To: design team
Subject: kick-off, medium bomb disposal robot

Police bomb disposal units want a tracked robot with an arm, a gripper and a raised camera, so that an officer can inspect, lift and carry a suspect object from a safe distance. Their own workshops will service it. We plan 60 a year.

**Handling**
- Hold 10 kg at sill height (300 mm), 500 mm ahead of the robot's front.
- Pick an object off the ground 300 mm ahead.
- Push the gripper 250 mm in a straight line, under a seat or into a footwell.
- Open to 250 mm.
- If power fails, nothing may drop or roll away.

**Driving**
- 1.5 m/s on the flat, and kerbs of 100 mm.
- Drive, turn and stand on a 15° slope, facing any way, with 10 kg in the gripper.

**Size and mass**
- The base rides in the vans' existing tray, 1,100 x 800 mm.
- 90 kg, so that four people can lift it.
- The main camera looks from at least 650 mm above ground, and goes down for transport without tools.

**Power and surroundings**
- 48 V, to suit the units' chargers. Three hours at a mean draw of 350 W.
- Rain, mud and hosing down: IP65.

**Control**
- By radio, or by the units' Ethernet tether.
- The operator must see the grip, the way ahead, the way behind and an overview.

**Cost and making**
- Aim for 30,000 euros a robot in parts and labour.
- We are a sheet-metal and machining shop. The project can pay for one dedicated mould, and two fitters do all the assembly.

---

**What 10 kg at arm's length asks**

I place the arm's turning axis 742 mm behind the front of the tracks, so 500 mm ahead means 1,242 mm from that axis. I allow 5 kg for the claw, 8 kg for boom and wrist, and 113 kg for the loaded robot. These masses are estimates.

At full stretch the load about the elbow is 98 N x 1.11 m + 49 N x 0.83 m + 78 N x 0.30 m = 173 N m. About the turret axis it is some 235 N m.

**Belts over tyres**

Six bare 265 mm tyres at 324 mm centres leave gaps of 59 mm, where a kerb's edge can rise until the hull grounds. A belt closes them. A toothed belt on sprockets would need rigid rollers and a separate tensioning spring. I lay a smooth-backed belt round pneumatic tyres: the front tyre drives by friction, and the air is the spring. The belt takes our one mould: natural rubber, 88 mm wide, pressed round an aramid ply. Its nose stands 325 mm high, with the axle at 162 mm, above a 100 mm kerb.

Twenty-five steel channels a belt straddle the tyres and keep it on in turns. They are 2 mm wear steel, laser-cut and bent. The rear axles slide 25 mm forward to fit the belt and 20 mm back to tighten it.

Turning on the 15° slope sets the drives. Scrubbing takes 0.7 x 1,109 N x 0.648 m / 4 / 0.58 m = 217 N a track, and climbing 143 N. At the ply's radius of 0.138 m that is 50 N m, all of the rated torque. Rolling drag comes on top, so such a turn draws on the 100 N m peak.

**A straight push under a seat**

Shoulder and elbow together could move the gripper straight. But drawing a 250 mm lower link back from 14° to upright lifts the elbow by 190 mm, and the boom must tilt in the opening. A telescope keeps its line. A 50 mm square tube slides 330 mm in a 60 mm one, both with 3 mm walls in 6063, moved by a self-locking actuator inside.

At full stroke the middles of rear slider and front liner lie 149 mm apart. The overhang of about 130 N m gives 130 / 0.149 + 190 = 1,060 N on the lower liner, or 2.5 MPa on 42 x 10 mm of acetal.

**Moving the elbow from the turret**

A motor at the elbow would put its 204 mm gear wheel beside the boom, in the way of narrow openings. I keep both arm motors in the turret. A crank and two push links, both on 80 mm radii, carry the elbow's torque, and the boom keeps its pitch while the shoulder moves.

The price is a short lever near full stretch. With 15° between link and boom the push links carry 173 / (0.080 x sin 15°) = 8.4 kN together. A pin in the elbow's wheel stops the arm before the lever vanishes.

Each arm joint has a 52 mm gearmotor, then 20:45 and 18:100 gears. Rated torque is 280 N m, against 173 N m at the elbow and about 60 N m at the shoulder. One unit for both saves a second design and a second spare. The large wheels' teeth are hardened 42CrMo4, 14 mm wide.

The turret has the same size of motor. On the slope it needs 235 x sin 15° = 61 N m and has 115 N m. The tilting moment loads its crossed roller bearing with 2 x 235 / 0.085 = 5.5 kN, and the arm's weight adds about 0.2 kN, against 29.5 kN static.

**Wrist and claw**

The claw hangs beside the wrist box, so it can swing past the boom. It needs 98 x 0.41 + 49 x 0.13 = 47 N m; a 30:1 worm stage gives 60 N m. Its lead angle of 4.8° holds at rest, and a motor brake holds under vibration. The roll drive's 13 N m hold 10 kg up to 130 mm off its axis. Slip rings at pitch and roll keep the leads from twisting.

An M10 screw pulls both fingers through short links. With 1,100 N on the nut, each pad presses 550 x 56 / 165 = 187 N, so 10 kg needs a friction of only 0.26. A padded vee behind each flat tip seats round objects.

**Hull, mast and making**

At 60 a year, the hull is laser-cut 5052: a 3 mm tub between 6 mm side walls, welded and powder coated. Most bearing housings are turned or milled 6061, and the lower link and fingers 7075, where loads are higher. Gear guards, hoods and the camera head are printed in PA12, since moulding them would take a tool for each. Bearing seats on one line in one piece are cut in one set-up. The 6005 bearing serves axles, shoulder and wrist.

A bulkhead parts the dry electronics bay from a drained well round the turret. Rain that passes the turret's felt runs out through four valves, so the motors in the well are themselves IP65.

The mast folds 70° forward after a ball lock pin is pulled by hand.

**Bought parts, supply and cables**

Motors, the brushless motors' controllers, battery, tyres, bearings, bronze worm wheel, cameras and radio are bought. The limits of controllers and converters add up to 2 x 19 + 3 x 3 + 7 + 2 = 56 A, within the battery's 60 A.

Three keyed sockets in the bulkhead feed the turret and arm. The arm's harnesses rise through the turret bearing and follow the boom into a cable chain. The mast cable coils round the pan axis.

**Assembly and service**

Two fitters build axles, turret, wrist and mast as separate groups. The claw is built up on the wrist, because its flange screws go in from inside. Wheels are laid in the loose belt and go onto the hubs with it. The turret drops into its well with the boom on it and is screwed from below. Its top plates come afterwards, since they are wider than the well. Changing a turret, shoulder or elbow motor means lifting the turret out, a workshop job. I accept that for a closed, low turret.

**Check against the brief**

- 10 kg at sill height, 500 mm ahead: met, 607 mm, with the elbow 15° short of straight.
- Ground pick-up at 300 mm: met, about 470 mm for an object gripped 50 mm up.
- Straight push: met, 330 mm.
- Opening: met, about 280 mm.
- Power failure: brakes on tracks, turret, arm, wrist and roll; self-locking screws in telescope and grip. The brakes must hold 20 N m a track, 61 N m at the turret and 173 N m at the elbow; that isn't shown yet and has to be worked out from their ratings. To be tested under vibration.
- Speed: met, 13.6 rad/s x 0.138 m = 1.9 m/s.
- Kerb of 100 mm: to be tested.
- 15° slope: the motors have the torque to climb, 20 of 50 N m a track, but the belt tension that keeps a wet, muddy tyre from slipping has still to be worked out and tested. Turning takes more than the rated torque once rolling drag is added: how long the motors bear that without overheating must be calculated, then tested. Standing is missed: I estimate 17° at the worst heading, but only while the controller keeps the tool within 700 mm behind the rear axle. Two degrees held by software are too few against tipping: a fixed stop at the shoulder must keep the lower link from leaning back so far that it carries a load out there. Its angle, and the slope on which a lighter robot then stands, have to be worked out and then tested; the arm may fold less compactly.
- Tray: met, 993 x 682 mm over lugs and guides with the belts fully tightened.
- Mass: missed. My sum is about 103 kg against 90 kg, or 26 kg a person. Before lifting, the 8.5 kg battery must come out, and for that it needs a strap that opens by hand: the screwed one takes a long key, since its rear screws lie 144 mm down in a gap of 24 mm. Its foam pad also lies crosswise under the battery's handles and catches on them as the strap comes off, so the new one must keep clear of them. The leads to the nose cross over the battery and must be led past it. Another 4.5 kg must go from hull and turret, whose strength has to be worked out again. With its battery in, the robot would still weigh 98.5 kg: would the police units accept that?
- Camera height: met, 754 mm at the tilt axis. Lowering without tools: met.
- Supply and running time: met with a new battery, 48 V and 1,200 Wh / 350 W = 3.4 h. Three hours take 88% of its capacity, so the maker's figures for age and cold must settle when it is replaced.
- IP65: to be tested.
- Radio, Ethernet tether and four views: met.
- Cost: not costed. One motor size for three joints, shared bearings, printed cases and a single mould serve it. Before release, parts and labour have to be added up against the 30,000 euros.

Other weak spots: the boom's tail limits its rise to 29° with the lower link at 44° and to 47° with the link upright, and several poses rely on controller interlocks. One keeps the fingertips above the level that the tracks stand on: with the lower link at 23°, the boom at 1° and the claw 76° down, they would go 9 mm into the ground. The joints can't be stopped short of that, since the arm must pick objects off the ground. The interlock doesn't know bumps, so there the operator has to watch the claw camera.

The model that follows has neither the weight savings, the strap that opens by hand, the leads past the battery nor the shoulder stop yet. All four must be in before it is released.

design.py (build123d, millimetres) builds the pieces and their assembly, and ends with product, the parts list, where each made piece names the folder of its shop programs. Part 1 of 6:

FILE: design.py
"""Medium tracked bomb disposal robot: six tyres under two belts, a turret arm with a telescopic boom and claw, and a camera mast."""

import functools
import math

from build123d import *


# ---- Materials
SHEET, PLATE, STRONG, TUBE = "aluminium 5052-H32", "aluminium 6061-T6", "aluminium 7075-T6", "aluminium 6063-T6"
ALLOY, STEEL, STAINLESS, BRONZE, ACETAL, RUBBER = "alloy steel 42CrMo4", "structural steel S355", "stainless steel 304", "phosphor bronze", "acetal (POM)", "rubber NR"
WEAR_STEEL = "wear steel 450 HB"  # sold quenched; it yields at 1200 MPa

# ---- Standard parts
PITCH = {3: 0.5, 4: 0.7, 5: 0.8, 6: 1, 8: 1.25, 10: 1.5, 12: 1.5, 16: 1.5}  # ISO metric coarse; M12 and M16 are the threads of glands, EN 60423
CLEAR = {3: 3.4, 4: 4.5, 5: 5.5, 6: 6.6, 8: 9, 10: 11}  # ISO 273 medium
CAP_HEAD = {3: 5.5, 4: 7, 5: 8.5, 6: 10, 8: 13}  # ISO 4762
BUTTON_HEAD = {3: 5.7, 4: 7.6, 5: 9.5, 6: 10.5, 8: 14}  # ISO 7380
SOCKET = {3: 2.5, 4: 3, 5: 4, 6: 5, 8: 6, 10: 6}
B6005, B6002, B6001, B6808, B7002, B3803 = (25, 47, 12), (15, 32, 9), (12, 28, 8), (40, 52, 7), (15, 32, 9), (17, 26, 7)  # bore, outside, width
LEAD = 0.5  # lead-in chamfer of seats and shaft ends
PRESS = 0.02  # interference of ground pins, gears and outer rings in reamed or bored seats
BOND = 0.02  # play of a seat with retaining compound
SLIP = 0.02  # play of a pilot, and of a dowel in the piece that comes off
DOWEL, CHEEK_DOWEL = (4, 10), (6, 16)  # ISO 2338
BACKLASH = 0.08  # taken off each gear's teeth, in modules
TONGUE_SLOT = 4.1  # takes a gear motor's flatted shaft
PANEL_HOLE = 22.3  # IEC 60947 mounting hole
CLINCH_HOLE = 5.4  # for an M4 self-clinching nut
RUBBER_T, RUBBER_GAP = 1.25, 1  # flat rubber seals, free and squeezed by 20%
FOAM_T, FOAM_GAP = 3, 2  # sponge rubber, free and squeezed by 33%
FELT_T, FELT_GAP = 2, 1.5  # oiled felt, free and squeezed by 25%
INSERT_HOLE = (4, 6)  # for an M3 heat-set insert

# ---- Tracks and wheels
TYRE_D, TYRE_W, BEAD_D, BEAD_W = 265, 88, 100, 55  # tyre 4.10/3.50-4 and its rim
BELT_T, BELT_W = 10, 88
PLY_DEEP, PLY_T, PLY_W = 5, 1.5, 80  # the aramid ply that carries the belt's pull
LUG_H, LUG_W, LUG_FOOT, LUG_TOP = 20, 80, 34, 24
LUGS, LUGS_ROUND = 25, 10  # on a belt, and round one whole wheel
BELT_R = (TYRE_D + BELT_T) / 2
LUG_PITCH = math.tau * BELT_R / LUGS_ROUND
LUG_PHASE = 0.1  # in pitches from the top of the front wheel
AXLE_Y = (LUGS - LUGS_ROUND) * LUG_PITCH / 4
AXLE_Z = TYRE_D / 2 + BELT_T + LUG_H
TRACK_X = 290
CLIP_T, CLIP_W, CLIP_LONG, CLIP_TIP, CLIP_LEG, CLIP_SUNK = 2, 102, 30, 22, 58, 2  # a guide bears 500 N from a tyre's side; a turn on a kerb gives 360
RIVET_X, RIVET_HOLE = 27, 5
SHAFT_D = B6005[0]
SPACER_D, SPACER_L = 30, 12
LONG_KEY, SHORT_KEY, KEYWAY = (SHAFT_D, 8, 25, 4), (SHAFT_D, 8, 18, 4), (8, SHAFT_D / 2 + 3.3)  # DIN 6885: shaft, width, length, depth; width and reach in the hub
CLIP_ROOT, CLIP_GROOVE = 23.9, 1.3  # DIN 471
END_THREAD = (8, 20)
BLOCK_L, BLOCK_D, BLOCK_FLANGE_D, BLOCK_FLANGE_T, BLOCK_PCD = 44, 58, 92, 10, 74
RIM_WEB, RIM_FLANGE_D, RIM_PILOT, RIM_PCD, VALVE_R = 5, 122, 40, 60, 38
RIM_CLAMP = (0, RIM_PCD / 2)  # two screws keep the halves shut on a hard tyre while the wheel is off
HUB_FROM, HUB_TO = 2 * B6005[2] + 2 * SPACER_L, 77  # from the hull's side
TENSION_TRAVEL = (-25, 20)  # of a rear axle: 50 of slack to fit the belt, and 1.9% of its length to tighten it
TENSION_Y, TENSION_SCREWS, TENSION_LUG_H, JACK_X, JACK_L = AXLE_Y - 114, [(0, -15), (0, 15)], 22, 15, 120  # head and lock nut lie between two tyres
TENSION_FLANGE_D, TENSION_PCD, NUT_BAR, WASHER_T = 124, 100, (92, 18, 8), 1.6
DRIVE_BOX, DRIVE_DEEP, DRIVE_KEY_Z = 90, 74, -45

# ---- Hull
HULL_X, WALL_T, TUB_T, DECK_T = 220, 6, 3, 6
INNER_X = HULL_X - WALL_T
FRONT_Y, REAR_Y, BELLY_Z, DECK_Z, BELLY_CHAMFER = -410, 430, 55, 262, 55
FLOOR_Z = BELLY_Z + TUB_T
NOSE_LONG, NOSE_SLOPE = 80, 25
NOSE_Z = DECK_Z - NOSE_LONG * math.tan(math.radians(NOSE_SLOPE))
DECK_Y, BULKHEAD_Y, WELL_D = 56, 88, 300
LID_T, LID_Y = 3, 72
LID_TOP = FOAM_GAP + LID_T
RIB_T, RIB_Z, RIB_END, RIB_PLAY = 4, DECK_Z - 22, DECK_Y - 10, 1  # the ribs centre the lid between the walls
RIB_X = INNER_X - RIB_PLAY - RIB_T / 2
HINGE_X, HINGE_W, HINGE_T, LID_OPEN = 150, 50, 4, 100
LID_AXIS = (LID_Y + 6, DECK_Z + LID_TOP + HINGE_T)
LEAF_SCREWS, HINGE_SCREWS = ([(-14, y), (14, y)] for y in (RIB_END - 14, BULKHEAD_Y + 12))  # the deck's holes lie behind the bulkhead
HANDLE_L, HANDLE_D, HANDLE_OUT, FRONT_HANDLE, REAR_HANDLE = 100, 12, 40, (58, 135), (85, 240)  # a pair at each end, to carry and lash it by
HATCH, HATCH_Z, HATCH_R, HATCH_LAP = (256, 78), 167, 10, (20, 9)  # opening in the rear wall
HATCH_SCREWS = [(s * (HATCH[0] + HATCH_LAP[0]) / 2, HATCH_Z + z) for s in (-1, 1) for z in (-30, 30)]
LATCH_X, LATCH_SCREWS, CATCH_SCREWS = 170, [(0, 160), (0, 190)], [(-14, 26), (14, 26)]
FRONT_CAMERA, LAMPS = (0, 185), [(-70, 185), (70, 185)]
REAR_CAMERA, STOP_BUTTON, MAIN_SWITCH, CHARGE_SOCKET = (0, 234), (-170, 215), (-170, 150), (170, 150)
LOOM_SOCKETS, BULKHEAD_GLANDS = [(-32, 76), (0, 76), (32, 76)], [(-185, 215), (185, 215)]
BAY_VENT = (-110, 235)  # the dry bay breathes into the drained well
LOOM_CLIP_X, LOOM_CLIP_Z = [-130, -50, 50, 130], 214  # clips on the rear wall keep its leads out of the turret's sweep
PLUG_H = 34  # of a mated round plug
MAST_GLAND, TETHER_SOCKET = (152, 388), (112, 404)  # both behind the arm's sweep
DRAINS = [(-180, 130), (180, 130), (-180, 352), (180, 352)]

# ---- Dry bay
PLATE_Z = FLOOR_Z + 6
BATTERY, BATTERY_Y = (240, 240, 150), -205
STRAP_T, STRAP_W, STRAP_FOOT, STRAP_BEND = 3, 60, 22, 4
EAR_T = 3
STRAP_SCREWS = [(x, BATTERY_Y + s * (BATTERY[1] / 2 + 16)) for x in (-18, 18) for s in (-1, 1)]
TRACK_DRIVE, TRACK_DRIVES = (110, 64, 36), [(-132, -14), (132, -14)]
SERVO_DRIVE, SERVO_DRIVES = (70, 44, 24), [(-120, 48), (0, 10), (120, 48)]
CONTACTOR, CONTACTOR_AT = (40, 40, 52), (0, -36)
FUSE, FUSE_AT = (60, 22, 24), (76, -72)
PRECHARGE, PRECHARGE_AT = (60, 22, 24), (-76, -72)
SHELF_Z, SHELF_T, SHELF_POSTS = PLATE_Z + 100, 3, [(x, y) for x in (-196, 196) for y in (-50, 44)] + [(-52, -50), (52, -50)]
CONVERTER, CONVERTERS = (56, 50, 24), [(-146, -24), (146, -24)]
RADIO, RADIO_AT = (90, 50, 26), (0, -26)
BOARD_T, BOARD_LIFT = 1.6, 8
CONTROL_BOARD, CONTROL_BOARD_AT = (130, 70), (-118, 44)
BRIDGE_BOARD, BRIDGE_BOARDS = (70, 70), [(x, 44) for x in (-8, 70, 148)]
BOARD_MARGIN = 4.5
CONTROL_PLUGS = {"supply": (-48, -27), "stop": (-33, -27), "coil": (-15, -27), "brake": (0, -27), "lamps": (11, -27), "roll brake": (22, -27), "radio": (36, -27), "converter": (49, -27),
                 "drives": (-42, 27), "bridge 1": (-8, 27), "bridge 2": (16, 27), "bridge 3": (40, 27)}
BRIDGE_PLUGS = {"supply": (0, -26), "control": (0, 26), "first": (-26, 0), "second": (26, 0), "first encoder": (-20, 27), "second encoder": (20, 27)}

# ---- Turret; its heights count from the shoulder axis
TURRET_Y, SHOULDER_Z = 255, 275
BASE_T, BASE_PCD = 10, 150
RING_D, RING_BORE, RING_T, RING_OUTER_PCD, RING_INNER_PCD = 120, 55, 15, 105, 65  # crossed roller bearing 55 x 120 x 15
FIXED_GEAR_T, FIXED_FOOT_D, FIXED_FOOT_T, RING_SUNK = 20, 168, 8, 10
FIXED_GEAR_Z = FLOOR_Z + BASE_T - SHOULDER_Z
RING_Z = FIXED_GEAR_Z + FIXED_GEAR_T - RING_SUNK
TURRET_FLOOR_Z, TURRET_FLOOR_T = RING_Z + RING_T + 1, 12
CHEEK_FOOT_Z = TURRET_FLOOR_Z + TURRET_FLOOR_T
CHEEK_X, CHEEK_T, CHEEK_Y, CHEEK_BOSS = 88, 16, 100, 33
CHEEK_PLUG_D, BEARING_CAP_T = 22, 3  # plugs, a cap and the encoder shut the bores behind the cheeks' bearings
CHEEK_SCREWS, CHEEK_DOWELS = [-84, -52, 52, 84], [-28, 28]
TOP_Z, TOP_T, TOP_D, TOP_SCREWS = DECK_Z + 2 - SHOULDER_Z, 4, 316, [56, 88]
HARNESS_X, HARNESS_Y = 37, 62  # the boom's tail comes down between the two harnesses
HARNESS_HOLES = [(-HARNESS_X, HARNESS_Y), (HARNESS_X, HARNESS_Y)]
MODULE, WHEEL_TEETH, PINION_TEETH, FIXED_TEETH = 2, 100, 18, 90
FIRST_MODULE, FIRST_TEETH, MOTOR_TEETH = 1.5, 45, 20
GEAR_T, WHEEL_X, FIRST_X, WHEEL_PCD = 14, 53, 72, 50  # the big wheels' flanks are hardened: 1070 MPa at 280 N m, of 1170 that they bear for life
WHEEL_SCREW_SUNK = 5  # the shoulder's wheel drives its plate by the grip of cap screws of class 12.9
WHEEL_HUB_D, WHEEL_WEB_T, WHEEL_RIM_D = 66, 4, 182  # closed webs leave no window for a finger
SHOULDER_PLAY, ELBOW_WHEEL_PLAY = 0.3, 0.2  # end play of the crank, at the two bush flanges that it runs against
STOP_PIN_R, STOP_PIN_ANGLE, STOP_PIN_L, ELBOW_STOP = 70, 16, 30, 12.7  # the pin meets the left lower plate before the push links near their dead point
PINION_HUB_D, PINION_HUB_L, PINION_FROM_FACE = 20, 5, 2.5
MOTOR_BORE, FIRST_BORE, ROLL_BORE = (12 + BOND, 4, 7.8), (20, 6, 12.8), (6, 2, 4)  # bore, width and reach of the DIN 6885 keyway
BUSH_D, BUSH_RECESS, CRANK_RECESS = 28, 36, 0.5  # seats of the flanged bushes on the shoulder shaft
TRAIN_ANGLE = 40  # of the countershaft and the motor from plumb
YAW_Y = MODULE * (FIXED_TEETH + PINION_TEETH) / 2
YAW_CASE_R, YAW_CASE_H, YAW_CASE_X, YAW_BUSH_L = MODULE * (FIXED_TEETH + 2) / 2 + 2.5, 24, 40, 6  # round the slewing gears
YAW_CASE_OUT, YAW_CASE_STEP = YAW_Y + 25, 5  # the step passes the tub's sloping tail
YAW_SCREWS, YAW_DOWELS, SKIRT_PCD, SKIRT_H = [(s * 31, YAW_Y - 2) for s in (-1, 1)], [(s * 32, YAW_Y + 10) for s in (-1, 1)], 210, 20
JOINT_MOTOR, JOINT_MOTOR_X = dict(d=52, long=140, pilot=32, pcd=41, m=4), 64
MOTOR_JOURNAL = (B6001[0] - BOND, 9)  # an arm motor is ordered with this much of its shaft ground to 12 f6, a sliding fit in its outboard bearing
BRACKET_X, BRACKET_SCREWS = 44, [(12, -147), (68, -159), (90, -141)]
POST_D, POST_PILOT = 16, 2  # a gear bracket's posts stand in seats in its cheek
GUARD_R, GUARD_T, GUARD_LIP_R, GUARD_FLANK, GUARD_PLAY = 106.5, 2.5, 90, 2, 1  # guard and sump close round the rim of each big wheel, and hold its grease
GUARD_FELT, GUARD_SCREW, GUARD_LUG = (91.5, 95.5), 112, 8
SUMP_POSTS, SUMP_POST_D, SUMP_SEAM, PINION_ROOM = [(-91, -44), (91, -44)], 10, 0.3, MODULE * (PINION_TEETH + 3)
ENCODER_D, ENCODER_T, ENCODER_BORE, ENCODER_PCD = 50, 7, 16, 42

# ---- Lower link and boom; along the boom from the elbow axis
LOWER_L, LOWER_PITCH, BOOM_PITCH = 250, 44, 17
LOWER_X, LOWER_T, LOWER_HUB = 86, 14, 5
CRANK_R, CRANK_X = 80, 40
CRANK_PIN_D, CRANK_PIN_ROOT, CRANK_HEAD_D, LINK_PLAY = 14, 13.4, 18, 0.2  # the groove is for DIN 471
PIN_D, LINK_X, LINK_T, LINK_BOW = 12, 41, 8, 7
PIVOT_D, PIVOT_L, PIVOT_PLAY, PIVOT_LAND = 24, 10, 0.05, (34, 0.7)  # a push link's journal is one with its trunnion plate: 31 MPa of bending at the peak's 9.7 kN
TRUNNION_PAD, TRUNNION_PAD_T = [(-36, 0, 16), (0, 0, 16), (40, 9, 7)], 16  # it braces the elbow's boss where the weld softens the plate
SLEEVE_D, SLEEVE_L, SLEEVE_BUSH_D = 28, 13, 32
ELBOW_PLAY = 0.5  # either side of the welded boom
OUTER, INNER, TUBE_WALL = 60, 50, 3  # square tubes
OUTER_R, INNER_R = 5, 4
TAIL_S, MOUTH_S, INNER_L = -300, 240, 548
COLLAR, COLLAR_LAP, LINER_T, WIPER_T, COLLAR_LIP = 74, 18, 10, 2, 4
LINER_WALL, LINER_PLAY, SLIDER_PLAY = 4.6, 0.05, 0.35  # a side; set screws bring the upper liner to its tube, and the slider passes a welded bore at its smallest
LINER_ROOM = 0.5  # behind the upper liner; the lower one carries the arm, and lies solid in the collar
LINER_SCREWS = [(u, MOUTH_S + LINER_T / 2) for u in (-14, 14)]
COLLAR_SCREWS = [(MOUTH_S - 9, h) for h in (-14, 14)]
TIE_AT = (-4, -52)
STROKE, STROKE_OUT = 330, 320
TAIL_PIN_S, HEAD_PIN_S, PLUG_L, PLUG_SCREW = -283, 612, 44, 14
CHAIN_W, CHAIN_H, CHAIN_R, CHAIN_BEND_S, CHAIN_FIXED_S, CHAIN_END_H = 36, 20, 40, 45, 146, 88
ACTUATOR_GLAND_S = -258  # on top of the tail, where nothing comes near its lead
HARNESS_D, UNDER_CLIP, FLANK_CLIP, CLIP_FOOT, BAND_T = 9, (18, 130), (4, 207), 12.5, 0.8  # they keep each harness inside the push links' sweep

# ---- Wrist
WRIST_S, WRIST_H, CLAW_X = 690, 38, 92
BOX_X, BOX_REAR, BOX_FRONT, BOX_LOW, BOX_TOP, BOX_CHAMFER, BOX_COVER_T, BOX_FACE_T = 44, 640, 742, -35, 102, 23, 6, 4
BOX_SCREWS, BOX_DOWELS = [(646, -28), (646, 34), (646, 95), (736, 95), (736, 52), (736, 8)], [(646, 64), (736, 30)]
FACE_SCREWS, THRUST_SCREWS = [(x, -4) for x in (-33, -11, 11, 33)], [(-24, 82), (24, 82)]
WORM_MODULE, WORM_D, WORM_L, WORM_WHEEL_TEETH, WORM_WHEEL_T = 2, 24, 36, 30, 22
LEAD_ANGLE = math.degrees(math.atan(WORM_MODULE / WORM_D))
WORM_H = WRIST_H + (WORM_D + WORM_MODULE * WORM_WHEEL_TEETH) / 2
WRIST_BEARING_X, WRIST_PCD = WORM_WHEEL_T / 2 + SPACER_L, 44
WORM_WHEEL_D, WORM_HUB_D, SHIM_T = 66, 40, 2
HOB_OVERSIZE, HOB_RELIEF = 6, 0.3  # the wheel's hobbed gaps are drawn as arcs, flatter and wider than the worm by mm of radius and degrees a flank
WRIST_KEY, WRIST_KEY_Z = (SHAFT_D, 8, 32, 4), (SPACER_L - SHIM_T) / 2
WRIST_MOTOR, MOTOR_PLATE_T, MOTOR_PLATE_SCREWS = dict(d=36, long=112, pilot=20, pcd=28, m=3), 12, [(-24, 0), (24, 0)]
CAP_H, CAP_BORE, CAP_DEEP, CAP_ENTRY, CAP_FLAT, FACE_RECESS = 27, 34, 25, 16, 23, 24  # the claw's cable bends on three diameters inside the cap
WRIST_BORE, CAPSULE_D, CAPSULE_L, CAPSULE_STEM = 11, 16, 46, (7, 8, 6)  # the slip ring in the wrist's shaft; its rotor's diameter, length and size over the flat
LEAD_FLANGE_T, CAP_FOOT = 3, 5
WORM_SHIM, WRIST_FLANGE_T = 0.5, 8  # the shim is chosen to take up the worm's end play
HOOD_REAR, HOOD_LOW, HOOD_SCREWS = 498, 44, [(-26, 52), (26, 52)]
HOOD_WALL, HOOD_WINDOW, HOOD_GLAND = 2.5, (28, 14), (76, 560)

# ---- Claw; along its axis from the wrist axis
CLAW_PITCH, CLAW_ROLL = 30, 12
HOUSING_X, HOUSING_BACK, HOUSING_FRONT, HOUSING_TOP, HOUSING_COVER_T = 34, -32, 57, -34, 3
NOSE_FROM, NOSE_TO, NOSE_WALL, NOSE_LIP = 114, 186, 6, 48
HOUSING_SCREWS = [(-23, -24), (40, -25), (-26, 66), (34, 111)]
NOSE_SCREWS, NOSE_DOWELS = [(x, y) for x in (-26, 29) for y in (-26, 49)], [(-24, 30), (28, 30)]
ROLL_MODULE, ROLL_TEETH, ROLL_PINION_TEETH, ROLL_GEAR_Z, ROLL_GEAR_T, SPINDLE_PCD = 1, 52, 16, 116, 10, 34.5
ROLL_Y = ROLL_MODULE * (ROLL_TEETH + ROLL_PINION_TEETH) / 2
ROLL_PILOT, ROLL_BUSH, ROLL_PLAY = 2, (12, 14, 4), 0.3  # the pinion runs in two bushes, so its motor gives only torque
CLAW_MOTOR = dict(d=28, long=84, pilot=14, pcd=22, m=3)
ROLL_MOTOR = CLAW_MOTOR | dict(long=102)  # with its brake
CLAW_VENT = (14, 20)
SPINDLE_FROM, THRUST_Z, SPINDLE_HEAD, SPINDLE_TO, CAP_PCD = 130, 139, 191, 211, 58
PALM_Y, PALM_T, PALM_SCREWS = 14, 6, [(-17, 203), (17, 203)]
KNUCKLE, FINGER_T, FINGER_L, LEVER, LEVER_T = (76, 245), 25.8, 195, (56, 10), 14
KNUCKLE_HOLE, KNUCKLE_SEAT, LEVER_THIN = 10.05, 12, 16
PAD_U, PAD_T, PAD_L, GRIP_POINT = 41, 6, 22, FINGER_L - 30
VEE_FLANK, VEE_SLOPE = 25, 24  # a vee across each jaw seats round loads, behind a flat tip for thin ones
FINGER_LINK_L, FINGER_LINK_T, FINGER_PIN = 26, 4, 6
CROSSHEAD = (KNUCKLE[0] - LEVER[0], KNUCKLE[1] + LEVER[1] - FINGER_LINK_L)
GRIP_RANGE = (-10.5, 31)  # of the nut: shut, and 281 between the tips
CROSSHEAD_T, GRIP_BORE, GRIP_WIPER = 12, 12.5, (18, 24, 4)
CAMERA_HOOD_SCREWS, CAMERA_HOOD_H, CAMERA_HOOD_SUNK = [(-15, 98), (15, 98)], 33, 2
CLAW_LENS, TOE_IN, CLAW_CAMERA_L = (HOUSING_FRONT + 13, 130), 14, 30  # the camera looks at the grip point
CAMERA_LEAD = (-12, 85)
LENS_NOTCH_W, LENS_NOTCH_Z, CAMERA_HOOD_TIP = 14, 125, 147  # the hood's lips and tips end in lands of 2 or more
SLIP_RING_Z, HOLDER_SCREWS = 0, [(-21.5, 28), (-21.5, 40)]

# ---- Mast and camera head
MAST_X, MAST_Y, MAST_PIVOT_Z, MAST_TOP_Z, MAST_D, MAST_WALL = 200, 410, 288, 600, 30, 2
MAST_TUBE_FROM, MAST_PIN, MAST_FOLD, TONGUE = 24, 82, 70, 18  # above the pivot
STOW_PIN = 38  # the lock pin holds the folded mast by a second hole
PIVOT_HOLE, LOCK_HOLE, FOOT_DROP, FOOT_TOP = 8.05, 8.1, 14, 146
STAY_T, STAY_X = 4, -MAST_D / 2 - 1  # the stay lies close to the tube, so that the lock pin is hardly bent
MAST_BRACKET_SCREWS, STAY_SCREWS = [(x, y) for x in (-8, 6) for y in (-70, -36)], [(-60, -17), (-46, -17)]
ANTENNA_AT, TETHER_EYE, CLEAT_SCREWS = (80, 76), (46, 8), [108, 138]
TETHER_THROAT, THROAT_ANGLE = 6, -60  # the tether is laid into its eye from the side
MAST_CABLE_D, COIL_R, COIL_TURNS, COIL_START, COIL_TAIL = 7, 24, 3.5, 45, 30  # half a turn of pan either way changes the coil's radius from 21 to 28
HEAD_Z, PAN, TILT = 640, 12, 13
HEAD_LEFT, HEAD_INNER, HEAD_RIGHT, HEAD_Y, HEAD_FRONT, HEAD_BASE_H, HEAD_H, HEAD_WALL = -68, 31, 71, 22, -34, 56, 134, 17
TILT_AT, HEAD_MOTOR_SCREWS, HEAD_MOTOR_SUNK = (-14, 114), [(-24, -11), (-24, 11)], 10
CUP, CUP_T, CUP_D, CUP_LIP, CUP_SCREWS = 37, 3, 30, 2, [(u, v) for u in (-14, 14) for v in (-14, 14)]  # the bearing cups of pan and tilt
HEAD_SHAFT, JOURNAL_L, JOURNAL_COLLAR, JOURNAL_SCREW = (6, 12, 5.5), 16.5, 19.5, 13.3  # the motors' shafts: diameter, length and over the flat
CAMERA_PLATE_T, HUB_PCD, CAMERA_SCREWS = 3, 11, [(0, -36), (0, -66)]  # the camera's screws lie ahead of the housing
HEAD_SKIN, HEAD_SOCKET, HEAD_GLAND = 3, (-48, 36), (59, 100)
HEAD_LID_SCREWS = [(-29, 5), (17, 5), (17, 129), (17, 70)]
CAMERA, CAMERA_REAR = (54, 130, 60), 44

AXES = {"+X": (1, 0, 0), "-X": (-1, 0, 0), "+Y": (0, 1, 0), "-Y": (0, -1, 0), "+Z": (0, 0, 1), "-Z": (0, 0, -1)}
ON_FLOOR = (Align.CENTER, Align.CENTER, Align.MIN)


# ---------------------------------------------------------------- Sketches, places and holes
def polar(r, angle, about=(0, 0)):
    return about[0] + r * math.cos(math.radians(angle)), about[1] + r * math.sin(math.radians(angle))


def ring_of(count, pcd, start=0, about=(0, 0)):
    return [polar(pcd / 2, start + 360 * k / count, about) for k in range(count)]


def moved(spots, by):
    return [(u + by[0], v + by[1]) for u, v in spots]


def pose(origin, z="+Z", x=None):
    """A place whose z and x point the named ways."""
    return Location(Plane(origin, AXES[x or ("+Y" if z[1] == "X" else "+X")], AXES[z]))


def at(way, level, spots=((0, 0),)):
    """Places on the face that looks the named way; a spot gives the two other coordinates in the order x, y, z."""
    k = "XYZ".index(way[1])
    return [pose((*spot[:k], level, *spot[k:]), way) for spot in spots]


def outline(corners, plane=Plane.XY):
    """A face through corners (x, y) or (x, y, radius)."""
    marks = []
    for before, corner, after in zip(corners[-1:] + corners[:-1], corners, corners[1:] + corners[:1]):
        p, r = Vector(corner[:2]), corner[2] if len(corner) > 2 else 0
        a, b = (Vector(before[:2]) - p).normalized(), (Vector(after[:2]) - p).normalized()
        half = math.radians(a.get_angle(b)) / 2
        marks.append((p + a * (r / math.tan(half)), p + (a + b).normalized() * (r / math.sin(half) - r), p + b * (r / math.tan(half))) if r else (p,))
    return joined(marks, plane)


def wrap(circles, plane=Plane.XY):
    """A face like a string drawn anticlockwise round circles (x, y, radius); a negative radius is a hollow."""
    normals = [math.atan2(b[1] - a[1], b[0] - a[0]) - math.acos((a[2] - b[2]) / math.dist(a[:2], b[:2])) for a, b in zip(circles, circles[1:] + circles[:1])]
    marks = []
    for (x, y, r), come, go in zip(circles, normals[-1:] + normals[:-1], normals):
        sweep = (go - come) % math.tau if r > 0 else -((come - go) % math.tau)
        marks.append([Vector(polar(r, math.degrees(come + sweep * f), (x, y))) for f in ((0, 0.5, 1) if r else (0,))])
    return joined(marks, plane)


def joined(marks, plane):
    edges = []
    for mark, following in zip(marks, marks[1:] + marks[:1]):
        if len(mark) == 3:
            edges.append(Edge.make_three_point_arc(*mark))
        if (following[0] - mark[-1]).length > 1e-6:
            edges.append(Edge.make_line(mark[-1], following[0]))
    face = Face(Wire(edges))
    return plane * (face if face.normal_at().Z > 0 else -face)


def oblong(x0, x1, y0, y1, r=0, plane=Plane.XY):
    return outline([(x0, y0, r), (x1, y0, r), (x1, y1, r), (x0, y1, r)], plane)


def square(size, r, z=0):
    return oblong(-size / 2, size / 2, -size / 2, size / 2, r, Plane.XY.offset(z))


def slot(a, b, width, plane=Plane.XY):
    return wrap([(*a, width / 2), (*b, width / 2)], plane)


def half_section(steps, lead=LEAD):
    """The section of a turned piece through (diameter, z), drawn anticlockwise; its outside corners are chamfered."""
    points, corners = [Vector(d / 2, z) for d, z in steps], []
    for before, p, after in zip(points[-1:] + points[:-1], points, points[1:] + points[:1]):
        a, b = before - p, after - p
        sharp = lead and p.X and b.cross(a).Z > 0 and abs(a.dot(b)) < 1e-6 and min(a.length, b.length) > 2.5 * lead
        corners += [p + a.normalized() * lead, p + b.normalized() * lead] if sharp else [p]
    return outline([(c.X, c.Y) for c in corners], Plane.XZ)


def turn(steps, lead=LEAD):
    revolve(half_section(steps, lead), Axis.Z)


def sleeve(bore, d, z0, z1, lead=0):
    turn([(bore, z0), (d, z0), (d, z1), (bore, z1)], lead)


def bent(path, t, r, plane=Plane.XY):
    """The section of a sheet of thickness t that follows the middle line path, with bends of inside radius r."""
    ways = [(Vector(b) - Vector(a)).normalized() for a, b in zip(path, path[1:])]
    sides = {1: [], -1: []}
    for p, come, go in zip(path, ways[:1] + ways, ways + ways[-1:]):
        mitre, bend = Vector(-come.Y - go.Y, come.X + go.X) * (t / 2 / (1 + come.dot(go))), come.cross(go).Z
        for side, corners in sides.items():
            q = Vector(p) + mitre * side
            corners.append((q.X, q.Y, 0 if abs(bend) < 1e-9 else r if bend * side > 0 else r + t))
    return outline(sides[1] + sides[-1][::-1], plane)


def half_tooth(module, count, radius, angle=20):
    """Half the angle that an involute tooth takes up at that radius."""
    r = module * count / 2
    involute = lambda at_radius: math.tan(a := math.acos(min(1, r * math.cos(math.radians(angle)) / at_radius))) - a
    return math.degrees((math.pi / 2 - BACKLASH) / count + involute(r) - involute(radius))


def teeth(module, count, angle=20):
    """An involute gear's face, with a tooth on +x."""
    r = module * count / 2
    base, tip, root = r * math.cos(math.radians(angle)), r + module, r - 1.25 * module
    low = max(base, root + 0.25 * module)
    flank = [(radius, half_tooth(module, count, radius, angle)) for radius in (low, (low + tip) / 2, tip)]
    foot = (root, flank[0][1] + math.degrees(0.12 * module / root))
    marks = []
    for k in range(count):
        spot = lambda point, side: Vector(polar(point[0], 360 * k / count + side * point[1]))
        marks += [[spot(foot, -1)], [spot(p, -1) for p in flank], [spot(p, 1) for p in flank[::-1]], [spot(foot, 1)]]
    return joined(marks, Plane.XY)


def meshing(turned, count, toward, other):
    """How far a gear of other teeth is turned, that lies in the direction toward from one of count teeth."""
    return toward + 180 - 180 / other + (toward - turned) * count / other


def sink_in(places, steps):
    """Cuts the hole (diameter, depth), ... into the piece at each place."""
    tool = Solid.revolve(outline([(0, 0), *[(d / 2, -depth) for d, depth in steps], (0, -steps[-1][1])], Plane.XZ), 360, Axis.Z)
    with Locations(*places):
        add(tool, mode=Mode.SUBTRACT)


def drill(places, d, depth):
    sink_in(places, [(d, 0), (d, depth)])


def seat(places, d, depth):
    sink_in(places, [(d + 2 * LEAD, 0), (d, LEAD), (d, depth)])


def tap(places, m, depth):
    """A blind thread, with its core hole three pitches deeper."""
    core = m - PITCH[m] if m != 8 else 6.8
    sink_in(places, [(m, 0), (m, depth), (core, depth), (core, depth + 3 * PITCH[m])])


def tap_through(places, m, depth):
    drill(places, m, depth)


def countersink(places, m, depth):
    """For ISO 10642."""
    sink_in(places, [(2.24 * m, 0), (CLEAR[m], (2.24 * m - CLEAR[m]) / 2), (CLEAR[m], depth)])


def counterbore(places, m, sunk, depth):
    """For ISO 4762."""
    sink_in(places, [(CAP_HEAD[m] + 1, 0), (CAP_HEAD[m] + 1, sunk), (CLEAR[m], sunk), (CLEAR[m], depth)])


def dowel_hole(places, pin, fit, depth=None):
    """Takes half the pin, or depth of it."""
    drill(places, pin[0] + fit, (depth or pin[1] / 2) + (1 if fit > 0 else 0))


def cut(face, amount):
    extrude(face, amount, mode=Mode.SUBTRACT)


def key_seat(d, width, long, deep, z):
    """In a shaft along z, on its +x side (DIN 6885)."""
    cut(slot((0, z - (long - width) / 2), (0, z + (long - width) / 2), width, Plane.YZ.offset(d / 2 - deep)), d)


def keyway(width, to, z0, z1):
    """Through a hub, on the +x side of its bore (DIN 6885)."""
    cut(oblong(0, to, -width / 2, width / 2, plane=Plane.XY.offset(z0)), z1 - z0)


def across(x):
    """The plane of a side view at x."""
    return Plane.YZ.offset(x)


def level(z):
    return Plane.XY.offset(z)


def facing(y):
    """The plane of a front view at y; it looks toward -y."""
    return Plane.XZ.offset(-y)


def corners_of(size, margin=BOARD_MARGIN):
    return [(sx * (size[0] / 2 - margin), sy * (size[1] / 2 - margin)) for sx in (-1, 1) for sy in (-1, 1)]


def ears_of(size, places=((0, 0),)):
    """The two fixing holes of each bought box."""
    return [(x + side * (size[0] / 2 + 6), y) for x, y in places for side in (-1, 1)]


def motor_screws(motor, about=(0, 0)):
    return ring_of(4, motor["pcd"], 45, about)


COUNTERSHAFT = polar(MODULE * (WHEEL_TEETH + PINION_TEETH) / 2, TRAIN_ANGLE - 90)
MOTOR_SHAFT = polar(FIRST_MODULE * (FIRST_TEETH + MOTOR_TEETH) / 2, -90 - TRAIN_ANGLE, COUNTERSHAFT)
BLOCK_SCREWS, RIM_SCREWS, BASE_SCREWS = ring_of(4, BLOCK_PCD, 45), ring_of(4, RIM_PCD, 45), ring_of(8, BASE_PCD, 22.5)
OUTER_RING_SCREWS, INNER_RING_SCREWS, WHEEL_SCREWS = ring_of(8, RING_OUTER_PCD, 22.5), ring_of(8, RING_INNER_PCD, 22.5), ring_of(8, WHEEL_PCD, 22.5)
BOARD_POSTS = moved(corners_of(CONTROL_BOARD), CONTROL_BOARD_AT) + [spot for place in BRIDGE_BOARDS for spot in moved(corners_of(BRIDGE_BOARD), place)]
TENSION_BOLTS, SKIRT_SCREWS = ring_of(4, TENSION_PCD, 45), ring_of(4, SKIRT_PCD, 45)
FRONT_HANDLE_SCREWS, REAR_HANDLE_SCREWS = ([(s * x + end * HANDLE_L / 2, z) for s in (1, -1) for end in (-1, 1)] for x, z in (FRONT_HANDLE, REAR_HANDLE))
PLATE_SCREWS = ears_of(TRACK_DRIVE, TRACK_DRIVES) + ears_of(SERVO_DRIVE, SERVO_DRIVES) + ears_of(CONTACTOR, [CONTACTOR_AT]) + ears_of(FUSE, [FUSE_AT]) + ears_of(PRECHARGE, [PRECHARGE_AT])
SHELF_SCREWS = ears_of(CONVERTER, CONVERTERS) + ears_of(RADIO, [RADIO_AT])
NOSE_EDGE = Pos(0, FRONT_Y, NOSE_Z) * Rot(NOSE_SLOPE, 0, 0)  # y runs up the hull's sloping nose


# ---------------------------------------------------------------- Hull
MITRE = TUB_T / 2 * math.tan(math.radians(22.5))
TUB_PATH = [(FRONT_Y + TUB_T / 2, NOSE_Z), (FRONT_Y + TUB_T / 2, BELLY_Z + BELLY_CHAMFER + MITRE), (FRONT_Y + BELLY_CHAMFER + MITRE, BELLY_Z + TUB_T / 2),
            (REAR_Y - BELLY_CHAMFER - MITRE, BELLY_Z + TUB_T / 2), (REAR_Y - TUB_T / 2, BELLY_Z + BELLY_CHAMFER + MITRE), (REAR_Y - TUB_T / 2, DECK_Z - DECK_T)]
TUB_BEND = 4
LOOM_CLIPS = [pose((x, REAR_Y - TUB_T, LOOM_CLIP_Z), "-Y", "-Z") for x in LOOM_CLIP_X]


def over_hull(lift, y):
    """A line that runs lift above the hull's top edge, from the nose back to y."""
    return [polar(lift, 90 + NOSE_SLOPE, (FRONT_Y, NOSE_Z)), (FRONT_Y + NOSE_LONG - lift * math.tan(math.radians(NOSE_SLOPE / 2)), DECK_Z + lift), (y, DECK_Z + lift)]


LID_PATH, LID_BEND = over_hull(FOAM_GAP + LID_T / 2, LID_Y), 4
STRAP_Z = FLOOR_Z + BATTERY[2] + FOAM_GAP
STRAP_PATH = [(s * (BATTERY[1] / 2 + STRAP_T / 2 + out), z) for s, out, z in [(-1, STRAP_FOOT, PLATE_Z + STRAP_T / 2), (-1, 0, PLATE_Z + STRAP_T / 2), (-1, 0, STRAP_Z + STRAP_T / 2),
                                                                             (1, 0, STRAP_Z + STRAP_T / 2), (1, 0, PLATE_Z + STRAP_T / 2), (1, STRAP_FOOT, PLATE_Z + STRAP_T / 2)]]


def hatch_outline(lap=(0, 0), plane=Plane.XY):
    w, h = (side / 2 + more for side, more in zip(HATCH, lap))
    return oblong(-w, w, HATCH_Z - h, HATCH_Z + h, HATCH_R, plane)


def make_tub():
    with BuildPart() as tub:
        extrude(bent(TUB_PATH, TUB_T, TUB_BEND, Plane.YZ), INNER_X, both=True)
        drill(at("-Y", FRONT_Y, [FRONT_CAMERA, *LAMPS]), PANEL_HOLE, TUB_T)
        drill(at("-Y", FRONT_Y, [spot for s in (-1, 1) for spot in moved(LATCH_SCREWS, (s * LATCH_X, 0))]), CLEAR[4], TUB_T)
        drill(at("+Y", REAR_Y, [REAR_CAMERA, STOP_BUTTON, MAIN_SWITCH, CHARGE_SOCKET]), PANEL_HOLE, TUB_T)
        cut(hatch_outline(plane=facing(REAR_Y)), TUB_T)
        drill(at("+Y", REAR_Y, HATCH_SCREWS), CLINCH_HOLE, TUB_T)
        drill(at("-Y", FRONT_Y, FRONT_HANDLE_SCREWS) + at("+Y", REAR_Y, REAR_HANDLE_SCREWS), CLEAR[6], TUB_T)
        drill(at("-Z", BELLY_Z, moved(BASE_SCREWS, (0, TURRET_Y))), CLEAR[6], TUB_T)
        drill(at("-Z", BELLY_Z, DRAINS), 10, TUB_T)
        tap_through([clip * Pos(-CLIP_FOOT, 0) for clip in LOOM_CLIPS], 3, TUB_T)
    return tub.part


def make_hatch():  # opens the way to the turret motor and the switches' backs
    with BuildPart() as hatch:
        extrude(hatch_outline(HATCH_LAP), TUB_T)
        drill(at("+Z", TUB_T, HATCH_SCREWS), CLEAR[4], TUB_T)
    return hatch.part


def make_side_wall():
    low = BELLY_Z + BELLY_CHAMFER
    with BuildPart() as wall:
        extrude(outline([(FRONT_Y, low, 7), (FRONT_Y + BELLY_CHAMFER, BELLY_Z, 7), (REAR_Y - BELLY_CHAMFER, BELLY_Z, 7), (REAR_Y, low, 7),
                         (REAR_Y, DECK_Z), (FRONT_Y + NOSE_LONG, DECK_Z, 2), (FRONT_Y, NOSE_Z)]), WALL_T)
        for y in (-AXLE_Y, 0):
            drill(at("+Z", WALL_T, [(y, AXLE_Z)]), 36, WALL_T)
            drill(at("+Z", WALL_T, moved(BLOCK_SCREWS, (y, AXLE_Z))), CLEAR[8], WALL_T)
        for (y, z), width in [((0, 0), 36)] + [(spot, CLEAR[8]) for spot in TENSION_BOLTS]:  # the rear axle slides to tension the belt
            cut(slot(*[(AXLE_Y + y + end, AXLE_Z + z) for end in TENSION_TRAVEL], width), WALL_T)
        drill(at("+Z", WALL_T, moved(TENSION_SCREWS, (TENSION_Y, AXLE_Z))), CLEAR[6], WALL_T)
    return wall.part


def make_deck():
    with BuildPart() as deck:
        extrude(oblong(-INNER_X, INNER_X, DECK_Y, REAR_Y), DECK_T)
        drill(at("+Z", DECK_T, [(0, TURRET_Y)]), WELL_D, DECK_T)
        drill(at("+Z", DECK_T, [MAST_GLAND]), 20.3, DECK_T)
        drill(at("+Z", DECK_T, [TETHER_SOCKET]), PANEL_HOLE, DECK_T)
        tap_through(at("+Z", DECK_T, moved(HINGE_SCREWS, (HINGE_X, 0)) + moved(HINGE_SCREWS, (-HINGE_X, 0)) + moved(MAST_BRACKET_SCREWS, (MAST_X, MAST_Y))), 5, DECK_T)
    return deck.part


def make_bulkhead():  # parts the dry bay from the drained turret well
    with BuildPart() as bulkhead:
        extrude(oblong(-INNER_X, INNER_X, FLOOR_Z, DECK_Z - DECK_T), TUB_T)
        drill(at("+Z", TUB_T, LOOM_SOCKETS + BULKHEAD_GLANDS), 20.3, TUB_T)
        drill(at("+Z", TUB_T, [BAY_VENT]), 12.3, TUB_T)
    return bulkhead.part


def make_floor_plate():  # battery frame and heat spreader of the drives
    t, (w, l, _) = PLATE_Z - FLOOR_Z, BATTERY
    with BuildPart() as plate:
        extrude(outline([(-w / 2 - 12, -348, 6), (w / 2 + 12, -348, 6), (w / 2 + 12, -60, 6), (204, -60, 6), (204, 78, 6), (-204, 78, 6), (-204, -60, 6), (-w / 2 - 12, -60, 6)]), t)
        cut(oblong(-w / 2 - 0.5, w / 2 + 0.5, BATTERY_Y - l / 2 - 0.5, BATTERY_Y + l / 2 + 0.5, 3), t)
        tap_through(at("+Z", t, PLATE_SCREWS + SHELF_POSTS), 4, t)
        tap_through(at("+Z", t, STRAP_SCREWS), 5, t)
    return plate.part


def make_lid():
    with BuildPart() as lid:
        extrude(bent(LID_PATH, LID_T, LID_BEND, Plane.YZ), HULL_X, both=True)
        drill([NOSE_EDGE * p for s in (-1, 1) for p in at("+Z", LID_TOP, moved(CATCH_SCREWS, (s * LATCH_X, 0)))], CLEAR[4], LID_T)
        drill([p for s in (-1, 1) for p in at("+Z", DECK_Z + LID_TOP, moved(LEAF_SCREWS, (s * HINGE_X, 0)))], CLEAR[4], LID_T)
    return lid.part


def make_lid_rib():  # keeps the lid flat on its gasket
    (nose_y, nose_z), bend, _ = over_hull(FOAM_GAP, LID_Y)
    toe = nose_y + (RIB_Z + 4 - nose_z) / math.tan(math.radians(NOSE_SLOPE))
    with BuildPart() as rib:
        extrude(outline([(toe, RIB_Z), (RIB_END, RIB_Z), (RIB_END, bend[1]), (*bend, LID_BEND), (toe, RIB_Z + 4)]), RIB_T)
    return rib.part


def make_cross_rib():  # keeps the lid's rear edge down between the hinges
    with BuildPart() as rib:
        extrude(oblong(RIB_T / 2 - RIB_X, RIB_X - RIB_T / 2, RIB_Z, DECK_Z + FOAM_GAP), RIB_T)
    return rib.part


def make_battery_strap():
    with BuildPart() as strap:
        extrude(bent(STRAP_PATH, STRAP_T, STRAP_BEND, Plane.YZ), STRAP_W / 2, both=True)
        drill(at("-Z", PLATE_Z, moved(STRAP_SCREWS, (0, -BATTERY_Y))), CLEAR[5], STRAP_T)
    return strap.part


def make_shelf():
    with BuildPart() as shelf:
        extrude(oblong(-204, 204, -58, 82, 6), SHELF_T)
        drill(at("+Z", SHELF_T, SHELF_POSTS), CLEAR[4], SHELF_T)
        tap_through(at("+Z", SHELF_T, BOARD_POSTS + SHELF_SCREWS), 3, SHELF_T)
        for s in (-1, 1):
            cut(slot((s * 84, -38), (s * 84, -10), 26), SHELF_T)  # cable ways
    return shelf.part


def circuit_board(size):
    with BuildPart() as board:
        extrude(oblong(-size[0] / 2, size[0] / 2, -size[1] / 2, size[1] / 2, 3), BOARD_T)
        drill(at("+Z", BOARD_T, corners_of(size)), 3.2, BOARD_T)
    return board.part


def make_control_board():
    return circuit_board(CONTROL_BOARD)


def make_bridge_board():
    return circuit_board(BRIDGE_BOARD)


# ---------------------------------------------------------------- Tracks and wheels
def on_belt(pitches):
    """A place on the belt's inner face, counted forward from the top of the front wheel; its y points out of the belt."""
    half_turn, run = LUGS_ROUND / 2, (LUGS - LUGS_ROUND) / 2
    side, rest = divmod(pitches % LUGS, LUGS / 2)
    turned, along = min(rest, half_turn), max(rest - half_turn, 0) / run
    return Rot(0, 0, 180 * side) * Pos(AXLE_Y * (2 * along - 1), 0) * Rot(0, 0, 360 * turned / LUGS_ROUND) * Pos(0, TYRE_D / 2)


LUG_PLACES, CLIP_PLACES = ([on_belt(k + LUG_PHASE + shift) for k in range(LUGS)] for shift in (0, 0.5))
CLIP_PATH = [(-(CLIP_W - CLIP_T) / 2, CLIP_T - CLIP_LEG), (-(CLIP_W - CLIP_T) / 2, CLIP_T / 2), ((CLIP_W - CLIP_T) / 2, CLIP_T / 2), ((CLIP_W - CLIP_T) / 2, CLIP_T - CLIP_LEG)]
CLIP_BEND, CLIP_WAIST = 6, -12
BELT_RIVETS = [place * p for place in CLIP_PLACES for p in at("+Y", BELT_T, [(0, -RIVET_X), (0, RIVET_X)])]


def belt_band(deep, t, wide):
    """An endless band that begins so deep under the belt's inner face."""
    with BuildPart() as band:
        extrude(slot((-AXLE_Y, 0), (AXLE_Y, 0), TYRE_D + 2 * (deep + t)), wide / 2, both=True)
        extrude(slot((-AXLE_Y, 0), (AXLE_Y, 0), TYRE_D + 2 * deep), wide / 2, both=True, mode=Mode.SUBTRACT)
    return band.part


def belt_ply():
    with BuildPart() as ply:
        add(belt_band(PLY_DEEP, PLY_T, PLY_W))
        drill(BELT_RIVETS, RIVET_HOLE, BELT_T)
    return ply.part


def moulded_belt():
    with BuildPart() as lug:
        extrude(outline([(-LUG_FOOT / 2, BELT_T - 3), (LUG_FOOT / 2, BELT_T - 3), (LUG_TOP / 2, BELT_T + LUG_H, 3), (-LUG_TOP / 2, BELT_T + LUG_H, 3)]), LUG_W / 2, both=True)
        extrude(outline([(0, -LUG_W / 2), (BELT_T + LUG_H + 1, 4 - LUG_W / 2, 12), (BELT_T + LUG_H + 1, LUG_W / 2 - 4, 12), (0, LUG_W / 2)], Plane.YZ), LUG_FOOT, both=True, mode=Mode.INTERSECT)
    band = belt_band(0, BELT_T, BELT_W)
    with BuildPart() as belt:
        add(band)
        with Locations(*LUG_PLACES):
            add(lug.part)
        with Locations(*CLIP_PLACES):
            Box(CLIP_LONG + 1, 2 * (CLIP_SUNK + CLIP_T), BELT_W, mode=Mode.SUBTRACT)  # the guides lie sunk in the inner face
        for way, s in (("+Z", 1), ("-Z", -1)):  # left by the pins that hold the ply in the mould
            drill([place * p for place in LUG_PLACES for p in at(way, s * BELT_W / 2, [(0, PLY_DEEP + PLY_T / 2)])], 3, (BELT_W - PLY_W) / 2)
    return belt.part


def make_track_belt():
    with BuildPart() as belt:
        add(moulded_belt())
        drill(BELT_RIVETS, RIVET_HOLE, BELT_T)
        add(belt_band(PLY_DEEP, PLY_T, PLY_W), mode=Mode.SUBTRACT)
    return belt.part


def make_guide_clip():
    with BuildPart() as clip:
        extrude(bent(CLIP_PATH, CLIP_T, CLIP_BEND, Plane.XZ), CLIP_LONG / 2, both=True)
        tip = CLIP_T - CLIP_LEG
        extrude(outline([(-CLIP_TIP / 2, tip, 5), (CLIP_TIP / 2, tip, 5), (CLIP_LONG / 2, CLIP_WAIST), (CLIP_LONG / 2, CLIP_T), (-CLIP_LONG / 2, CLIP_T), (-CLIP_LONG / 2, CLIP_WAIST)], Plane.YZ), CLIP_W, both=True, mode=Mode.INTERSECT)
        drill(at("+Z", CLIP_T, [(-RIVET_X, 0), (RIVET_X, 0)]), RIVET_HOLE, CLIP_T)
    return clip.part

def make_rim_half():  # 4 inch rim for a 4.10/3.50-4 tyre
    with BuildPart() as rim:
        turn([(RIM_PILOT, 0), (BEAD_D, 0), (BEAD_D, BEAD_W / 2), (RIM_FLANGE_D, BEAD_W / 2), (RIM_FLANGE_D, BEAD_W / 2 + 4), (BEAD_D + 2, BEAD_W / 2 + 4), (BEAD_D - 8, BEAD_W / 2 - 4), (BEAD_D - 8, RIM_WEB + 3), (BEAD_D - 14, RIM_WEB), (RIM_PILOT, RIM_WEB)])
        drill(at("-Z", 0, RIM_SCREWS), CLEAR[8], RIM_WEB)
        countersink(at("+Z", RIM_WEB, [RIM_CLAMP]), 5, RIM_WEB)
        tap_through(at("+Z", RIM_WEB, [(0, -RIM_CLAMP[1])]), 5, RIM_WEB)
        cut(slot((VALVE_R, 0), (BEAD_D / 2 + 6, 0), 10), RIM_WEB + 0.5)  # for the valve
    return rim.part


def make_hub():
    face = TRACK_X - HULL_X - RIM_WEB
    with BuildPart() as hub:
        turn([(SHAFT_D, HUB_FROM), (42, HUB_FROM), (42, face - 12), (76, face - 12), (76, face), (RIM_PILOT - 0.1, face), (RIM_PILOT - 0.1, HUB_TO), (SHAFT_D, HUB_TO)])
        keyway(*KEYWAY, HUB_FROM, HUB_TO)
        tap_through(at("+Z", face, RIM_SCREWS), 8, 12)
        drill(at("+Z", face, ring_of(4, RIM_PCD)), CLEAR[6], 12)  # room for the clamp screws' tips
    return hub.part


def axle_block(flange_d):
    shoulder = 2 * B6005[2] + SPACER_L
    turn([(B6005[1] - PRESS, 0), (flange_d, 0), (flange_d, BLOCK_FLANGE_T), (BLOCK_D, BLOCK_FLANGE_T), (BLOCK_D, BLOCK_L), (42, BLOCK_L), (42, shoulder), (B6005[1] - PRESS, shoulder)])


def make_bearing_block():
    with BuildPart() as block:
        axle_block(BLOCK_FLANGE_D)
        tap_through(at("-Z", 0, BLOCK_SCREWS), 8, BLOCK_FLANGE_T)
    return block.part


def make_tension_block():  # its bolts are slackened from outside, by a ring spanner between hull and tyre
    with BuildPart() as block:
        axle_block(TENSION_FLANGE_D)
        drill(at("-Z", 0, TENSION_BOLTS), CLEAR[8], BLOCK_FLANGE_T)
    return block.part


def make_nut_bar():  # spreads two bolts' pull over the side wall's slots
    long, wide, t = NUT_BAR
    with BuildPart() as bar:
        extrude(oblong(-long / 2, long / 2, -wide / 2, wide / 2, 3), t)
        tap_through(at("+Z", t, [(y, 0) for y, _ in TENSION_BOLTS[:2]]), 8, t)
    return bar.part


def circlip_groove(d, root, width, z):
    """For DIN 471, from z upward."""
    revolve(oblong(root / 2, d, z, z + width, plane=Plane.XZ), Axis.Z, mode=Mode.SUBTRACT)


def axle(inner_end, keys):
    with BuildPart() as shaft:
        sleeve(0, SHAFT_D, inner_end, HUB_TO + 0.1, LEAD)
        circlip_groove(SHAFT_D, CLIP_ROOT, CLIP_GROOVE, -CLIP_GROOVE)
        tap(at("+Z", HUB_TO + 0.1), *END_THREAD)
        for z in keys:
            key_seat(*LONG_KEY, z)
    return shaft.part


def make_idler_axle():
    return axle(-5, [(HUB_FROM + HUB_TO) / 2])


def make_drive_axle():
    return axle(DRIVE_KEY_Z - 18, [(HUB_FROM + HUB_TO) / 2, DRIVE_KEY_Z])


def make_spacer():
    with BuildPart() as spacer:
        sleeve(SHAFT_D + 0.1, SPACER_D, 0, SPACER_L, LEAD)
    return spacer.part


def make_tension_lug():
    with BuildPart() as lug:
        extrude(oblong(-7, 7, -22, 22, 3), TENSION_LUG_H)
        tap_through(at("-Z", 0, TENSION_SCREWS), 6, TENSION_LUG_H)
        tap_through(at("+X", 7, [(0, JACK_X)]), 8, 14)
    return lug.part


# ---------------------------------------------------------------- Turret
def make_turret_base():  # cross member of the hull
    with BuildPart() as base:
        extrude(oblong(-INNER_X, INNER_X, -88, 88), BASE_T)
        for s in (-1, 1):
            cut(oblong(s * 100, s * 190, -60, 60, 12), BASE_T)
        drill(at("+Z", BASE_T), 70, BASE_T)
        cut(oblong(-21, 21, -90, 0), BASE_T)  # the harness leaves under the gear
        drill(at("+Z", BASE_T, BASE_SCREWS), CLEAR[6], BASE_T)
    return base.part


def make_turret_gear():
    with BuildPart() as gear:
        sleeve(0, FIXED_FOOT_D, 0, FIXED_FOOT_T)
        extrude(level(FIXED_FOOT_T) * teeth(MODULE, FIXED_TEETH), FIXED_GEAR_T - FIXED_FOOT_T)
        seat(at("+Z", FIXED_GEAR_T), RING_D, RING_SUNK)
        drill(at("+Z", FIXED_GEAR_T), 92, FIXED_GEAR_T)
        tap_through(at("-Z", 0, OUTER_RING_SCREWS), 5, FIXED_GEAR_T - RING_SUNK)
        tap_through(at("-Z", 0, BASE_SCREWS), 6, FIXED_GEAR_T)
    return gear.part


FOOT_SCREW_Z = CHEEK_T / 2 - 2
FOOT_SCREWS = [(s * (CHEEK_X + FOOT_SCREW_Z), y) for s in (-1, 1) for y in CHEEK_SCREWS]
FOOT_DOWELS = [(s * (CHEEK_X + FOOT_SCREW_Z), y) for s in (-1, 1) for y in CHEEK_DOWELS]


def make_turret_floor():  # a closed roof over the slewing gears and bearing
    x, t = CHEEK_X + CHEEK_T, TURRET_FLOOR_T
    with BuildPart() as floor:
        extrude(outline([(-x, -CHEEK_Y, 6), (x, -CHEEK_Y, 6), (x, CHEEK_Y, 6), (52, CHEEK_Y, 12), (36, YAW_Y + 34, 16), (-36, YAW_Y + 34, 16), (-52, CHEEK_Y, 12), (-x, CHEEK_Y, 6)]), t)
        sleeve(0, 78, -1, 0)  # bears on the inner ring alone
        sleeve(0, RING_BORE - 0.04, -4, -1)
        drill(at("+Z", t), 46, t + 4)
        for s in (-1, 1):
            cut(outline([(s * 48, 0, 8), (s * 76, -44, 8), (s * 76, 44, 8)]), t - 3)
        cut(outline([(0, -48, 8), (56, -86, 8), (-56, -86, 8)]), t - 3)
        counterbore(at("+Z", t, INNER_RING_SCREWS), 5, 6, t + 1)
        drill(at("+Z", t, [(0, YAW_Y)]), JOINT_MOTOR["d"] + 2, t - 4)
        drill(at("-Z", 0, [(0, YAW_Y)]), JOINT_MOTOR["pilot"] + 0.1, 4)
        countersink(at("-Z", 0, motor_screws(JOINT_MOTOR, (0, YAW_Y))), 4, 4)
        countersink(at("-Z", 0, FOOT_SCREWS), 6, t)
        tap_through(at("-Z", 0, YAW_SCREWS), 5, t)
        tap_through(at("-Z", 0, SKIRT_SCREWS), 4, t)
        dowel_hole(at("+Z", t, FOOT_DOWELS), CHEEK_DOWEL, -PRESS)
        dowel_hole(at("-Z", 0, YAW_DOWELS), DOWEL, -PRESS)
    return floor.part


def make_pinion_case():  # hangs under the turret's floor and carries the far end of the turret motor's shaft
    inside, outside, low, step = 2 * YAW_CASE_R, 2 * YAW_CASE_OUT, -YAW_CASE_H, YAW_CASE_STEP
    with BuildPart() as case:
        turn([(inside, low), (outside - 2 * step, low), (outside - 2 * step, low + step), (outside, low + step), (outside, 0), (inside, 0)], 0)
        extrude(oblong(-YAW_CASE_X, YAW_CASE_X, 0, outside), low, mode=Mode.INTERSECT)
        drill(at("+Z", 0, [(0, YAW_Y)]), MODULE * (PINION_TEETH + 4), YAW_CASE_H - YAW_BUSH_L)
        drill(at("-Z", low, [(0, YAW_Y)]), 14, YAW_BUSH_L)
        counterbore(at("-Z", low, YAW_SCREWS), 5, 5.4, YAW_CASE_H)
        dowel_hole(at("+Z", 0, YAW_DOWELS), DOWEL, SLIP)
    return case.part
